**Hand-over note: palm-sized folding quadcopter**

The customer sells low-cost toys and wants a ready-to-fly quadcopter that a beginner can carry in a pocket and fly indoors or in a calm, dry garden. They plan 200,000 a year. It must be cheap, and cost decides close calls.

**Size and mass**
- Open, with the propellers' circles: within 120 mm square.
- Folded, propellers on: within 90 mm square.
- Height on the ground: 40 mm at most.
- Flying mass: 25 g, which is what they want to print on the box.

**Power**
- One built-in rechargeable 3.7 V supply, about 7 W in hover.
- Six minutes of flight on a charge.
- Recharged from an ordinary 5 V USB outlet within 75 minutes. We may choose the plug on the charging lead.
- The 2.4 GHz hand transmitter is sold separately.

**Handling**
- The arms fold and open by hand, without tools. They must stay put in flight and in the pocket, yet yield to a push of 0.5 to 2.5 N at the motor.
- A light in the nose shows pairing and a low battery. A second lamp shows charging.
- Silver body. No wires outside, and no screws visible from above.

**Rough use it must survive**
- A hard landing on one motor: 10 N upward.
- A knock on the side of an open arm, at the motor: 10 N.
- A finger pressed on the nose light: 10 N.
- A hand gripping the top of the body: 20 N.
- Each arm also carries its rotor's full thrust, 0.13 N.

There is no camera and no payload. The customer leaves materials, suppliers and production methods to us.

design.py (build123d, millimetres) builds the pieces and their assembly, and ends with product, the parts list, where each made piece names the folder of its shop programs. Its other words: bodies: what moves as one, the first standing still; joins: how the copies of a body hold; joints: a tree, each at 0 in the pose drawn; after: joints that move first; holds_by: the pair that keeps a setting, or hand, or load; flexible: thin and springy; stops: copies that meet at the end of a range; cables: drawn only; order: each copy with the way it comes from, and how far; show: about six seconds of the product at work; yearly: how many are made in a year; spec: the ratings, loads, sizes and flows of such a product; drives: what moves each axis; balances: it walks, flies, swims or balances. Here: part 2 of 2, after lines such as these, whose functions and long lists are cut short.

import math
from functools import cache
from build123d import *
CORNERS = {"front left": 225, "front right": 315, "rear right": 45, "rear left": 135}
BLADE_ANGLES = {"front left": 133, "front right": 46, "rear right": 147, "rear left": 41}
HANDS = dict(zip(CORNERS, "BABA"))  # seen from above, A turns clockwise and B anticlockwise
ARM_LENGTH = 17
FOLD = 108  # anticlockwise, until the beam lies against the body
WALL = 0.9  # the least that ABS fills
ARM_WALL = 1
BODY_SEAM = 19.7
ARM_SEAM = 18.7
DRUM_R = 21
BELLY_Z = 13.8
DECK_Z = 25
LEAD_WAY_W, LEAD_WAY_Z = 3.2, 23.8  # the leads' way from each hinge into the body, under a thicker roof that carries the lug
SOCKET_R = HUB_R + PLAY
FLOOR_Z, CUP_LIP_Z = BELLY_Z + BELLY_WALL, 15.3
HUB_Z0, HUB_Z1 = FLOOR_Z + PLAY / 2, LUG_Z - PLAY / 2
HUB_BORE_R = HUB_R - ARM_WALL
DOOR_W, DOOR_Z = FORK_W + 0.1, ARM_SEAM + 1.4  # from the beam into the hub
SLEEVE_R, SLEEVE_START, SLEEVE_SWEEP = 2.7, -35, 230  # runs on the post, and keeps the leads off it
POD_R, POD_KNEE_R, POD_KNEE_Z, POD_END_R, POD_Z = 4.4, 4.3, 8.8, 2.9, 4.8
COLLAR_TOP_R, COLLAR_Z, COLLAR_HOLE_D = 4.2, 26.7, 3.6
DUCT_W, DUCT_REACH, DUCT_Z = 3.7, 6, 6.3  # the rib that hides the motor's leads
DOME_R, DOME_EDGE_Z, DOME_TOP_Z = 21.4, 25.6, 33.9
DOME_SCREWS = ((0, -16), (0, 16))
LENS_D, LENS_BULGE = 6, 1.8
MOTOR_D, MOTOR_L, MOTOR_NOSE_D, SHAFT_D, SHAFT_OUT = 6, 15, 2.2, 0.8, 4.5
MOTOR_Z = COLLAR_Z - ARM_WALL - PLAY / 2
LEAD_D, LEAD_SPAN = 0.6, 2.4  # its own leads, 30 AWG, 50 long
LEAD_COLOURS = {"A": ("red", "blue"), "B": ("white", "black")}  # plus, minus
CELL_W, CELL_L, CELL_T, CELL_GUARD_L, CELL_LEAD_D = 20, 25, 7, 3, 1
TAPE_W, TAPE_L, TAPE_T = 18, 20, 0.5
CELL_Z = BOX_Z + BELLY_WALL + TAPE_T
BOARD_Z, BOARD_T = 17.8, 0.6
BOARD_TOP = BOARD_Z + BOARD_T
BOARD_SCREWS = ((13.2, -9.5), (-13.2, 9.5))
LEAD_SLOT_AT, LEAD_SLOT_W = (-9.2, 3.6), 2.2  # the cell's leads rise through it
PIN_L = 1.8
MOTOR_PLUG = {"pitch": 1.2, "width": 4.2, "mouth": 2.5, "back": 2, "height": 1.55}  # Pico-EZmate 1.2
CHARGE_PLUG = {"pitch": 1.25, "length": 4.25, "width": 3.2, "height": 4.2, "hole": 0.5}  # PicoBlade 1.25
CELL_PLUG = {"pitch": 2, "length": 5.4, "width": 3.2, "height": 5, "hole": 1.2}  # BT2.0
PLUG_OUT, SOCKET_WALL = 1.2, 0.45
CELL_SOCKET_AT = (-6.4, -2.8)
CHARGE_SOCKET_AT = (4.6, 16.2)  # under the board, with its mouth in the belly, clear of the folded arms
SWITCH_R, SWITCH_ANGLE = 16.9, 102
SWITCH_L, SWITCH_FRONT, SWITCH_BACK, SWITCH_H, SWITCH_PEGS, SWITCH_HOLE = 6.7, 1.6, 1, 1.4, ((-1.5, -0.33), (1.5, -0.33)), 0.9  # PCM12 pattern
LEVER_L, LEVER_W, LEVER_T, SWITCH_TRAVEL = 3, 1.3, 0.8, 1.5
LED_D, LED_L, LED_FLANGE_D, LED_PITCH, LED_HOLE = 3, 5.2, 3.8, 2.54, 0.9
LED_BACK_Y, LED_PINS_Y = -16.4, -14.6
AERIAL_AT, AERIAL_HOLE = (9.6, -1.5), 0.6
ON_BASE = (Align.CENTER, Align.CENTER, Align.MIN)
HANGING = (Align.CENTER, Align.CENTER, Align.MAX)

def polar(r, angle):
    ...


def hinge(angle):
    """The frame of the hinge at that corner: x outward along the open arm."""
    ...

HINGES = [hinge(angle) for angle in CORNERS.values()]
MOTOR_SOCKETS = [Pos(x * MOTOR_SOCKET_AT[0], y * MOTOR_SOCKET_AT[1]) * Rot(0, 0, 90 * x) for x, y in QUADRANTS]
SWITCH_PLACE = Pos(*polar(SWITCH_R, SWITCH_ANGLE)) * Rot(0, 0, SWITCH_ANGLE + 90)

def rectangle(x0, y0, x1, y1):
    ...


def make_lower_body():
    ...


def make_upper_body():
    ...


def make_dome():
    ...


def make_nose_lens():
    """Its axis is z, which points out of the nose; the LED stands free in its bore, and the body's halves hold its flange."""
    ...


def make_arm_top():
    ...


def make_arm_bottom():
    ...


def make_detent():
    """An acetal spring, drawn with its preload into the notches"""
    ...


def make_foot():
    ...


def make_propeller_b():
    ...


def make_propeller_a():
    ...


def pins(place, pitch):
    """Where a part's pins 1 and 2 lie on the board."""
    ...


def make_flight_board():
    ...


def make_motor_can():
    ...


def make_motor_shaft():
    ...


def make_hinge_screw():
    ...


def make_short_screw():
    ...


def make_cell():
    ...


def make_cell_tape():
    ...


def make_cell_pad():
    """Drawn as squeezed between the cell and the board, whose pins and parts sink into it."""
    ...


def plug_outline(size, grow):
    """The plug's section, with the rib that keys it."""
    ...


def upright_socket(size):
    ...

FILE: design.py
def plug(size):
    with BuildPart() as solid:
        with BuildSketch(Plane.XY.offset(1)):
            add(plug_outline(size, 0.02))
        extrude(amount=size["height"] - 1)
        with Locations((0, 0, size["height"])):
            Box(size["length"], size["width"] - 2 * SOCKET_WALL, PLUG_OUT, align=ON_BASE)
    return solid.part


def flat_plug(grow):
    """A Pico-EZmate plug: its leads leave toward -y, and two ears at that end key it."""
    half, mouth = MOTOR_PLUG["width"] / 2, MOTOR_PLUG["mouth"]
    with BuildPart() as solid:
        with BuildSketch(Plane.XY.offset(0.3)):
            Polygon(*rectangle(SOCKET_WALL - half - grow, -mouth, half - SOCKET_WALL + grow, MOTOR_PLUG["back"] - SOCKET_WALL + grow), align=None)
            with Locations((0, 1.4 - mouth)):
                Rectangle(2 * half, 0.8)
        extrude(amount=MOTOR_PLUG["height"] - 0.3)
    return solid.part


@cache
def make_motor_socket():
    """Pico-EZmate 1.2, surface-mounted, with pin 1 at -x; the plug is pressed in from above."""
    with BuildPart() as socket:
        with Locations((0, MOTOR_PLUG["back"], 0)):
            Box(MOTOR_PLUG["width"], MOTOR_PLUG["mouth"] + MOTOR_PLUG["back"], MOTOR_PLUG["height"] - 0.15, align=(Align.CENTER, Align.MAX, Align.MIN))
        add(flat_plug(0), mode=Mode.SUBTRACT)
        with Locations(*pins(Pos(0, MOTOR_PLUG["back"]), MOTOR_PLUG["pitch"])):
            Box(0.3, 0.5, 0.15, align=ON_BASE)
    return socket.part


@cache
def make_motor_plug():
    return flat_plug(0.01)


def make_cell_socket():
    return upright_socket(CELL_PLUG)


def make_cell_plug():
    return plug(CELL_PLUG)


def make_charge_socket():
    return upright_socket(CHARGE_PLUG)


def make_switch_body():
    """Surface-mounted on two pegs; its lever points to -y."""
    with BuildPart() as body:
        with Locations((0, SWITCH_BACK, 0)):
            Box(SWITCH_L, SWITCH_FRONT + SWITCH_BACK, SWITCH_H, align=(Align.CENTER, Align.MAX, Align.MIN))
            with Locations((-2.25, 0), (0.75, 0), (2.25, 0)):  # terminals
                Box(0.4, 0.9, 0.15, align=(Align.CENTER, Align.MIN, Align.MIN))
        with Locations((0, -SWITCH_FRONT, SWITCH_H / 2)):
            Box(LEVER_W + SWITCH_TRAVEL + 0.2, 2, LEVER_T + 0.2, mode=Mode.SUBTRACT)
        with Locations(*SWITCH_PEGS):
            Cylinder(SWITCH_HOLE / 2 - 0.07, 0.5, align=HANGING)
    return body.part


def make_switch_lever():
    with BuildPart() as lever:
        with Locations((-SWITCH_TRAVEL / 2, 0.95 - SWITCH_FRONT, SWITCH_H / 2)):
            Box(LEVER_W, LEVER_L + 0.95, LEVER_T, align=(Align.CENTER, Align.MAX, Align.CENTER))
    return lever.part


def make_nose_led():
    """Its axis is z, from the back of its flange; the leads are bent down toward -y."""
    r, reach, drop = LED_D / 2, LED_PINS_Y - LED_BACK_Y, BODY_SEAM - BOARD_TOP + PIN_L
    with BuildPart() as led:
        Cylinder(r, LED_L, align=ON_BASE)
        fillet(led.edges().group_by(Axis.Z)[-1], r - 0.05)
        Cylinder(LED_FLANGE_D / 2, 1, align=ON_BASE)
        with Locations(*pins(Pos(), LED_PITCH)):
            Box(0.5, 0.5, reach + 0.25, align=HANGING)
            with Locations((0, 0, -reach)):
                Box(0.5, drop, 0.5, align=(Align.CENTER, Align.MAX, Align.CENTER))
    return led.part


if __name__ == "__main__":
    motors = {hand: [hinge(CORNERS[name]) * Pos(ARM_LENGTH, 0, MOTOR_Z) for name in CORNERS if HANDS[name] == hand] for hand in "AB"}
    rotors = {name: hinge(a) * Pos(ARM_LENGTH, 0, 0) * Rot(0, 0, BLADE_ANGLES[name] - a) for name, a in CORNERS.items()}
    on_board, upward = Pos(0, 0, BOARD_TOP), Rot(180, 0, 0)
    assembly = Compound(children=[
        Location() * make_lower_body(),  # Lower body-1
        Location() * make_upper_body(),  # Upper body-1
        Location() * make_dome(),  # Dome-1
        Location((0, -DRUM_R, BODY_SEAM), (90, 0, 0)) * make_nose_lens(),  # Nose lens-1
        *[h * make_arm_top() for h in HINGES],  # Arm top
        *[h * make_arm_bottom() for h in HINGES],  # Arm bottom
        *[h * Pos(0, 0, FLOOR_Z) * make_detent() for h in HINGES],  # Detent
        *[h * Pos(ARM_LENGTH, 0, 0) * make_foot() for h in HINGES],  # Foot
        rotors["front left"] * make_propeller_b(),  # Front propeller B-1
        rotors["front right"] * make_propeller_a(),  # Front propeller A-1
        rotors["rear right"] * make_propeller_b(),  # Rear propeller B-1
        rotors["rear left"] * make_propeller_a(),  # Rear propeller A-1
        *[m * make_motor_can() for m in motors["A"]],  # Motor can A
        *[m * make_motor_shaft() for m in motors["A"]],  # Motor shaft A
        *[m * make_motor_can() for m in motors["B"]],  # Motor can B
        *[m * make_motor_shaft() for m in motors["B"]],  # Motor shaft B
        Pos(0, 0, CELL_Z - TAPE_T) * make_cell_tape(),  # Cell tape-1
        Pos(0, 0, CELL_Z) * make_cell(),  # Cell-1
        Pos(0, 0, CELL_Z + CELL_T) * make_cell_pad(),  # Cell pad-1
        Pos(0, 0, BOARD_Z) * make_flight_board(),  # Flight board-1
        *[on_board * place * make_motor_socket() for place in MOTOR_SOCKETS],  # Motor socket
        *[on_board * place * make_motor_plug() for place in MOTOR_SOCKETS],  # Motor plug
        on_board * Pos(*CELL_SOCKET_AT) * make_cell_socket(),  # Cell socket-1
        on_board * Pos(*CELL_SOCKET_AT) * make_cell_plug(),  # Cell plug-1
        Pos(*CHARGE_SOCKET_AT, BOARD_Z) * upward * make_charge_socket(),  # Charge socket-1
        on_board * SWITCH_PLACE * make_switch_body(),  # Switch body-1
        on_board * SWITCH_PLACE * make_switch_lever(),  # Switch lever-1
        Location((0, LED_BACK_Y, BODY_SEAM), (90, 0, 0)) * make_nose_led(),  # Nose LED-1
        *[h * Pos(0, 0, BELLY_Z) * upward * make_hinge_screw() for h in HINGES],  # Hinge screw
        *[on_board * Pos(x, y) * make_short_screw() for x, y in BOARD_SCREWS],  # Short screw
        *[Pos(x, y, DECK_Z - WALL) * upward * make_short_screw() for x, y in DOME_SCREWS],  # Short screw
    ])


# ---------------------------------------------------------------- product

UP, DOWN = [0, 0, 1], [0, 0, -1]
ARMS = list(enumerate(CORNERS, 1))
PROPELLERS = dict(zip(CORNERS, ("Front propeller B-1", "Front propeller A-1", "Rear propeller B-1", "Rear propeller A-1")))
CANS, SHAFTS = ({name: f"Motor {part} {HANDS[name]}-{(k + 1) // 2}" for k, name in ARMS} for part in ("can", "shaft"))
SENSE = {"A": -1, "B": 1}
STOWED = {f"{name} rotor": (CORNERS[name] - BLADE_ANGLES[name]) % 180 for name in CORNERS}  # turns the blades along their arm, to fold


def spot(frame, *point):
    return list((frame * Pos(*point)).position)


def way(body, frame, point, heading):
    """A cable's point and direction, given in that frame."""
    return [body, spot(frame, *point), list((Vector(spot(frame, *heading)) - frame.position).normalized())]


def motor_lead(k, name, pin):
    """From the brush cap up the duct, through the arm's fork, round the sleeve, through the body's fork and down to that pin of its plug."""
    side = -1 if pin == 1 else 1
    h, socket, arm, y = HINGES[k - 1], Pos(0, 0, BOARD_TOP) * MOTOR_SOCKETS[k - 1], f"{name} arm", side * LEAD_D / 2
    cap_z, duct_x, bend = MOTOR_Z - MOTOR_L + 0.4, ARM_LENGTH - DUCT_REACH + ARM_WALL + 0.8, 3.5 * LEAD_D
    lane, door_z, over_z = SLEEVE_R + LEAD_D + 0.2 + y, DOOR_Z - 0.7, (HUB_Z1 + LEAD_WAY_Z) / 2 - 0.1
    return [
        way(arm, h, (ARM_LENGTH, side * LEAD_SPAN / 2, cap_z), DOWN),
        way(arm, h, ((ARM_LENGTH + duct_x) / 2, 1.7 * y, cap_z - bend), (-1, -0.2 * side, 0)),
        way(arm, h, (duct_x, y, cap_z), UP),
        way(arm, h, (duct_x, y, door_z - bend), UP),
        way(arm, h, (duct_x - bend, y, door_z), (-1, 0, 0)),
        way(arm, h, (HUB_BORE_R + ARM_WALL / 2, y, door_z), (-1, 0, 0)),
        way(arm, h, (*polar(lane + 0.1, 35), door_z + 0.2), (-0.6, 0.8, 0.2)),
        way("body", h, (*polar(lane, 95), (door_z + over_z) / 2 - 0.1), (-1, -0.09, 0.5)),
        way("body", h, (*polar(lane + 0.1, 150), over_z - 0.4), (-0.65, -0.75, 0.35)),
        way("body", h, (-SOCKET_R - WALL / 2, y, over_z), (-1, 0, 0)),
        way("body", socket, (side * MOTOR_PLUG["pitch"] / 2, -MOTOR_PLUG["mouth"], MOTOR_PLUG["height"] / 2 + 0.15), (0, 1, 0)),
    ]


def cell_lead(side):
    """From the protection board, past the foam pad, up through the flight board's slot and over into the plug."""
    (slot_x, slot_y), (plug_x, plug_y) = LEAD_SLOT_AT, CELL_SOCKET_AT
    x, plug_z, bend = slot_x - 0.3 + side * 0.55, BOARD_TOP + CELL_PLUG["height"] + PLUG_OUT, (slot_y - plug_y) / 2
    end_x = plug_x + side * CELL_PLUG["pitch"] / 2
    return [
        ["body", [slot_x + 0.3, (CELL_L - CELL_GUARD_L) / 2 + 1.2 + side * 0.6, CELL_Z + CELL_T - 0.5], [0, -0.6, 0.8]],
        ["body", [x, slot_y + 3.6, BOARD_Z - 3.4], [0, -1, 0.3]],
        ["body", [x, slot_y, BOARD_TOP], UP],
        ["body", [x, slot_y, plug_z + 0.3], UP],
        ["body", [(x + end_x) / 2, slot_y - bend, plug_z + bend + 0.3], [(end_x - x) / bend / 2, -1, 0]],
        ["body", [end_x, plug_y, plug_z], DOWN],
    ]


def arm_steps(k, name):
    """The leads are laid in the open lower half and pressed into its fork; then the upper half snaps straight down over the motor."""
    return {"group": f"arm {k}", "steps": [
        {"put": [f"Arm bottom-{k}"]},
        {"put": [f"Foot-{k}"], "from": DOWN, "travel": 10},
        {"put": [CANS[name], SHAFTS[name]], "from": UP, "travel": 16},
        {"put": [f"Arm top-{k}"], "from": UP, "travel": 14}]}


def four(name):
    return [f"{name}-{k}" for k, _ in ARMS]


MOTORS = {hand: f"coreless motor 6 x 15, shaft 0.8, 3.7 V, 50000 rpm, {sense}, {LEAD_COLOURS[hand][0]} lead plus and {LEAD_COLOURS[hand][1]} minus"
          for hand, sense in (("A", "clockwise"), ("B", "anticlockwise"))}
SWITCH = "slide switch SPDT, surface mount, 6.7 x 2.6 x 1.4, 1.5 mm travel, side lever 3, 0.3 A"
SILVER = {"material": "ABS", "finish": "#c9c6cd paint"}
FRONT, REAR = {"material": "PP", "finish": "#3d3b46 plastic"}, {"material": "PP", "finish": "#d2c5c8 plastic"}
SPIN = 1440

product = {
    "name": "Mini folding quadcopter",
    "yearly": 200000,
    "pieces": {
        "Lower body": {"folder": "lower_body", **SILVER},
        "Upper body": {"folder": "upper_body", **SILVER},
        "Dome": {"folder": "dome", **SILVER},
        "Arm top": {"folder": "arm_top", **SILVER},
        "Arm bottom": {"folder": "arm_bottom", **SILVER},
        "Nose lens": {"folder": "nose_lens", "material": "PC", "finish": "#4a4958 clear plastic"},
        "Detent": {"folder": "detent", "material": "acetal (POM)", "finish": "white plastic", "flexible": True},
        "Foot": {"folder": "foot", "material": "TPE", "finish": "#3d3b46 plastic"},
        "Front propeller A": {"folder": "propeller_a", **FRONT},
        "Front propeller B": {"folder": "propeller_b", **FRONT},
        "Rear propeller A": {"folder": "propeller_a", **REAR},
        "Rear propeller B": {"folder": "propeller_b", **REAR},
        "Flight board": {"folder": "flight_board", "material": "FR4", "finish": "green"},
        **{f"Motor can {hand}": {"bought": motor, "material": "steel, nickel plated", "finish": "nickel", "grams": 1.6} for hand, motor in MOTORS.items()},
        **{f"Motor shaft {hand}": {"bought": motor, "material": "stainless steel", "finish": "steel", "grams": 0.087} for hand, motor in MOTORS.items()},
        "Cell": {"bought": "lithium polymer pouch cell 7 x 20 x 25, 3.7 V, 220 mAh, 25 C, with a protection board that cuts off at 8 A and by its own thermistor", "material": "foil pouch, lithium polymer", "finish": "silver foil", "grams": 5.7},
        "Cell tape": {"bought": "double-sided foam tape 18 x 20 x 0.5", "material": "foam", "finish": "black foam", "grams": 0.03},
        "Cell pad": {"bought": "soft polyurethane foam pad 16 x 22 x 7, 25 kg/m3, self-adhesive on one face", "material": "foam", "finish": "grey foam", "grams": 0.06},
        "Motor socket": {"bought": "Pico-EZmate 1.2 socket, 2 pins, surface mount, 2.5 A", "material": "PA6", "finish": "black plastic", "grams": 0.03},
        "Motor plug": {"bought": "Pico-EZmate 1.2 plug, 2 pins, 2.5 A", "material": "PA6", "finish": "black plastic", "grams": 0.025},
        "Cell socket": {"bought": "BT2.0 battery socket, 2 pins, 9 A", "material": "PA6", "finish": "white plastic", "grams": 0.15},
        "Cell plug": {"bought": "BT2.0 battery plug, 2 pins, 9 A", "material": "PA6", "finish": "white plastic", "grams": 0.15},
        "Charge socket": {"bought": "PicoBlade 1.25 socket, 2 pins, upright, 1 A", "material": "PA6", "finish": "white plastic", "grams": 0.05},
        "Switch body": {"bought": SWITCH, "material": "zinc steel", "finish": "zinc steel", "grams": 0.06},
        "Switch lever": {"bought": SWITCH, "material": "pom", "finish": "black plastic", "grams": 0.01},
        "Nose LED": {"bought": "white LED 3 mm, 20 mA, leads bent square", "material": "epoxy", "finish": "#efe3b4 plastic", "grams": 0.08},
        "Hinge screw": {"bought": "TAPPING 1.2x6"},
        "Short screw": {"bought": "TAPPING 1.2x4"},
    },
    "bodies": {
        "body": ["Lower body-1"],
        **{f"{name} arm": [f"Arm top-{k}", f"Arm bottom-{k}", f"Foot-{k}", CANS[name]] for k, name in ARMS},
        **{f"{name} rotor": [SHAFTS[name], PROPELLERS[name]] for name in CORNERS},
        "switch lever": ["Switch lever-1"],
    },
    "joins": [
        *[[CANS[name], f"Arm top-{k}", "press"] for k, name in ARMS],
        *[[f"Arm bottom-{k}", f"Arm top-{k}", "snap"] for k, _ in ARMS],
        *[[f"Foot-{k}", f"Arm bottom-{k}", "snap"] for k, _ in ARMS],
        *[[PROPELLERS[name], SHAFTS[name], "press"] for name in CORNERS],
        *[[f"Motor plug-{k}", f"Motor socket-{k}", "press"] for k, _ in ARMS],  # held by their contacts and a friction lock
        *[[part, "Flight board-1", "solder"] for part in (*four("Motor socket"), "Cell socket-1", "Charge socket-1", "Switch body-1", "Nose LED-1")],
        ["Cell plug-1", "Cell socket-1", "press"],  # held by its contacts
        ["Cell tape-1", "Lower body-1", "glue"],  # by the tape's own adhesive on both faces
        ["Cell-1", "Cell tape-1", "glue"],
        ["Cell pad-1", "Cell-1", "glue"],  # by the pad's own adhesive
    ],
    "joints": [
        # the detent's fingers bend by 0.15 at rest and 0.4 on the track; they are drawn unbent
        *[{"name": f"{name} fold", "type": "hinge", "on": "body", "moves": f"{name} arm", "at": spot(hinge(CORNERS[name]), 0, 0, ARM_SEAM), "axis": UP,
           "range": [0, FOLD], "after": STOWED, "holds_by": [f"Detent-{k}", f"Arm bottom-{k}"]} for k, name in ARMS],
        *[{"name": f"{name} rotor", "type": "hinge", "on": f"{name} arm", "moves": f"{name} rotor", "at": spot(hinge(CORNERS[name]), ARM_LENGTH, 0, MOTOR_Z), "axis": UP} for name in CORNERS],
        {"name": "power switch", "type": "slide", "on": "body", "moves": "switch lever", "at": spot(SWITCH_PLACE, 0, 0, BOARD_TOP + SWITCH_H / 2), "axis": [*polar(1, SWITCH_ANGLE + 90), 0],
         "range": [0, SWITCH_TRAVEL], "holds_by": ["Switch body-1", "Switch lever-1"]},
    ],
    "stops": [{"joint": f"{name} fold", "at": at, "between": [f"Arm bottom-{k}", "Lower body-1"]} for k, name in ARMS for at in (0, FOLD)],

    # 0.68 N mm an ampere. Hover: 7.3 g of thrust at 17500 rpm and 0.7 A. Full throttle: 13 g at 23500 rpm and 1.25 A.
    "drives": [{"joint": f"{name} rotor", "by": [CANS[name], SHAFTS[name]], "rated": 0.0005, "peak": 0.0008, "speed": 141000, "brake": False} for name in CORNERS],
    "balances": True,
    # Rails: VBAT, 3.7 V from the protected cell by the BT2.0 plug, 1.8 A in hover and 5 A at full throttle;
    #   VSW, the same behind the slide switch, 45 mA, for the regulator and the nose LED, which U1 blinks for pairing and a low cell;
    #   +3V0 from the regulator U4, 30 mA, for the controller U1, the motion sensor U2 (I2C) and the radio U3 (SPI).
    # Motors: front left Q1 and J1, front right Q2 and J2, rear right Q3 and J3, rear left Q4 and J4, each by its own pair of
    #   leads through its hinge, with plus on pin 1 (VBAT) and minus on pin 2 (the MOSFET). They have no brakes or encoders.
    #   A starting or blocked motor takes 2.3 A from a full cell (1.62 ohm, and 0.2 in cell and leads), which its plug and MOSFET bear.
    #   U1 staggers the four pulses and reads each across the shunt R17: it holds a motor to a mean of 1.25 A, and cuts a blocked one after 0.2 s.
    # Stop: the switch cuts the controller, and a resistor holds each gate low. Switched off, it joins the cell to the charger U5,
    #   which takes 5 V from the USB lead in the belly's socket, gives 0.29 A up to 4.2 V and meanwhile lights D6 under the dome's slots.
    #   D6 goes out when the cell is full. While the switch is on, VSW turns on the MOSFET Q5, which lies across D6, behind its
    #   resistor, and keeps it dark.
    "cables": [
        *[{"d": LEAD_D, "finish": f"{colour} plastic", "through": motor_lead(k, name, pin)}
          for k, name in ARMS for pin, colour in enumerate(LEAD_COLOURS[HANDS[name]], 1)],
        *[{"d": CELL_LEAD_D, "finish": f"{colour} plastic", "through": cell_lead(side)} for side, colour in ((-1, "red"), (1, "black"))],
        # quarter-wave aerial, under the dome
        {"d": 0.5, "finish": "grey plastic", "through": [["body", [*AERIAL_AT, BOARD_TOP], UP], ["body", [*AERIAL_AT, DECK_Z], UP],
                                                          ["body", [7, 1, 29.5], [-0.7, 0.7, 0.2]], ["body", [-5, 11, 29], [-0.8, 0.6, -0.1]]]},
    ],
    "order": [
        *[arm_steps(k, name) for k, name in ARMS],
        {"group": "board", "steps": [
            {"put": ["Flight board-1"]},
            {"put": [*four("Motor socket"), "Cell socket-1", "Nose LED-1"], "from": UP, "travel": 8},
            {"put": ["Charge socket-1"], "from": DOWN, "travel": 8},
            {"put": ["Switch body-1", "Switch lever-1"], "from": UP, "travel": 8},
            {"put": ["Nose lens-1"], "from": [0, -1, 0], "travel": 6}]},
        {"group": "lid", "steps": [
            {"put": ["Upper body-1"]},
            {"put": ["Dome-1"], "from": UP, "travel": 6},
            {"put": ["Short screw-3", "Short screw-4"], "from": DOWN, "travel": 14}]},
        {"put": ["Lower body-1"]},
        {"put": ["Cell tape-1"], "from": UP, "travel": 18},
        {"put": ["Cell-1"], "from": UP, "travel": 18},
        {"put": ["Cell pad-1"], "from": UP, "travel": 12},
        {"put": ["@board"], "from": UP, "travel": 10},
        {"put": ["Short screw-1", "Short screw-2"], "from": UP, "travel": 12},
        {"put": four("Detent"), "from": UP, "travel": 12},
        *[{"put": [f"@arm {k}"], "from": UP, "travel": 28} for k, _ in ARMS],
        # each pair of leads is plugged in and pressed into the body's fork, in full view; nothing of the lid enters their way
        {"put": [*four("Motor plug"), "Cell plug-1"], "from": UP, "travel": 12},
        {"put": ["@lid"], "from": UP, "travel": 16},
        {"put": four("Hinge screw"), "from": DOWN, "travel": 22},
        {"put": list(PROPELLERS.values()), "from": UP, "travel": 10},
    ],
    "show": [
        {"move": STOWED, "seconds": 0.5},
        {"move": {f"{name} fold": FOLD for name in CORNERS}, "seconds": 1.3},
        {"move": {f"{name} fold": 0 for name in CORNERS}, "seconds": 1.3},
        {"move": {"power switch": SWITCH_TRAVEL}, "light": True, "seconds": 0.4},
        {"move": {f"{name} rotor": SENSE[HANDS[name]] * SPIN for name in CORNERS}, "light": True, "seconds": 2.5, "steady": True},
    ],
    "spec": {
        "grams": 25, "volts": 3.7, "watts": 7, "run_hours": 0.1,
        "loads": [
            # each arm carries its rotor's full thrust
            *[{"on": f"Arm top-{k}", "newtons": 0.13, "way": UP, "at": spot(hinge(CORNERS[name]), ARM_LENGTH, 0, COLLAR_Z)} for k, name in ARMS],
            # a hard landing on one pod, a knock against an open arm's stop, a finger on the nose and a grip on the dome
            {"on": "Arm bottom-1", "newtons": 10, "way": UP, "at": spot(HINGES[0], ARM_LENGTH, 0, POD_Z)},
            {"on": "Arm bottom-2", "newtons": 10, "way": [*polar(1, CORNERS["front right"] - 90), 0], "at": spot(HINGES[1], ARM_LENGTH, POD_R, ARM_SEAM - 1)},
            {"on": "Nose lens-1", "newtons": 10, "way": [0, 1, 0], "at": [0, -DRUM_R - LENS_BULGE, BODY_SEAM]},
            {"on": "Dome-1", "newtons": 20, "way": DOWN, "at": [0, 0, DOME_TOP_Z]},
        ],
    },
}
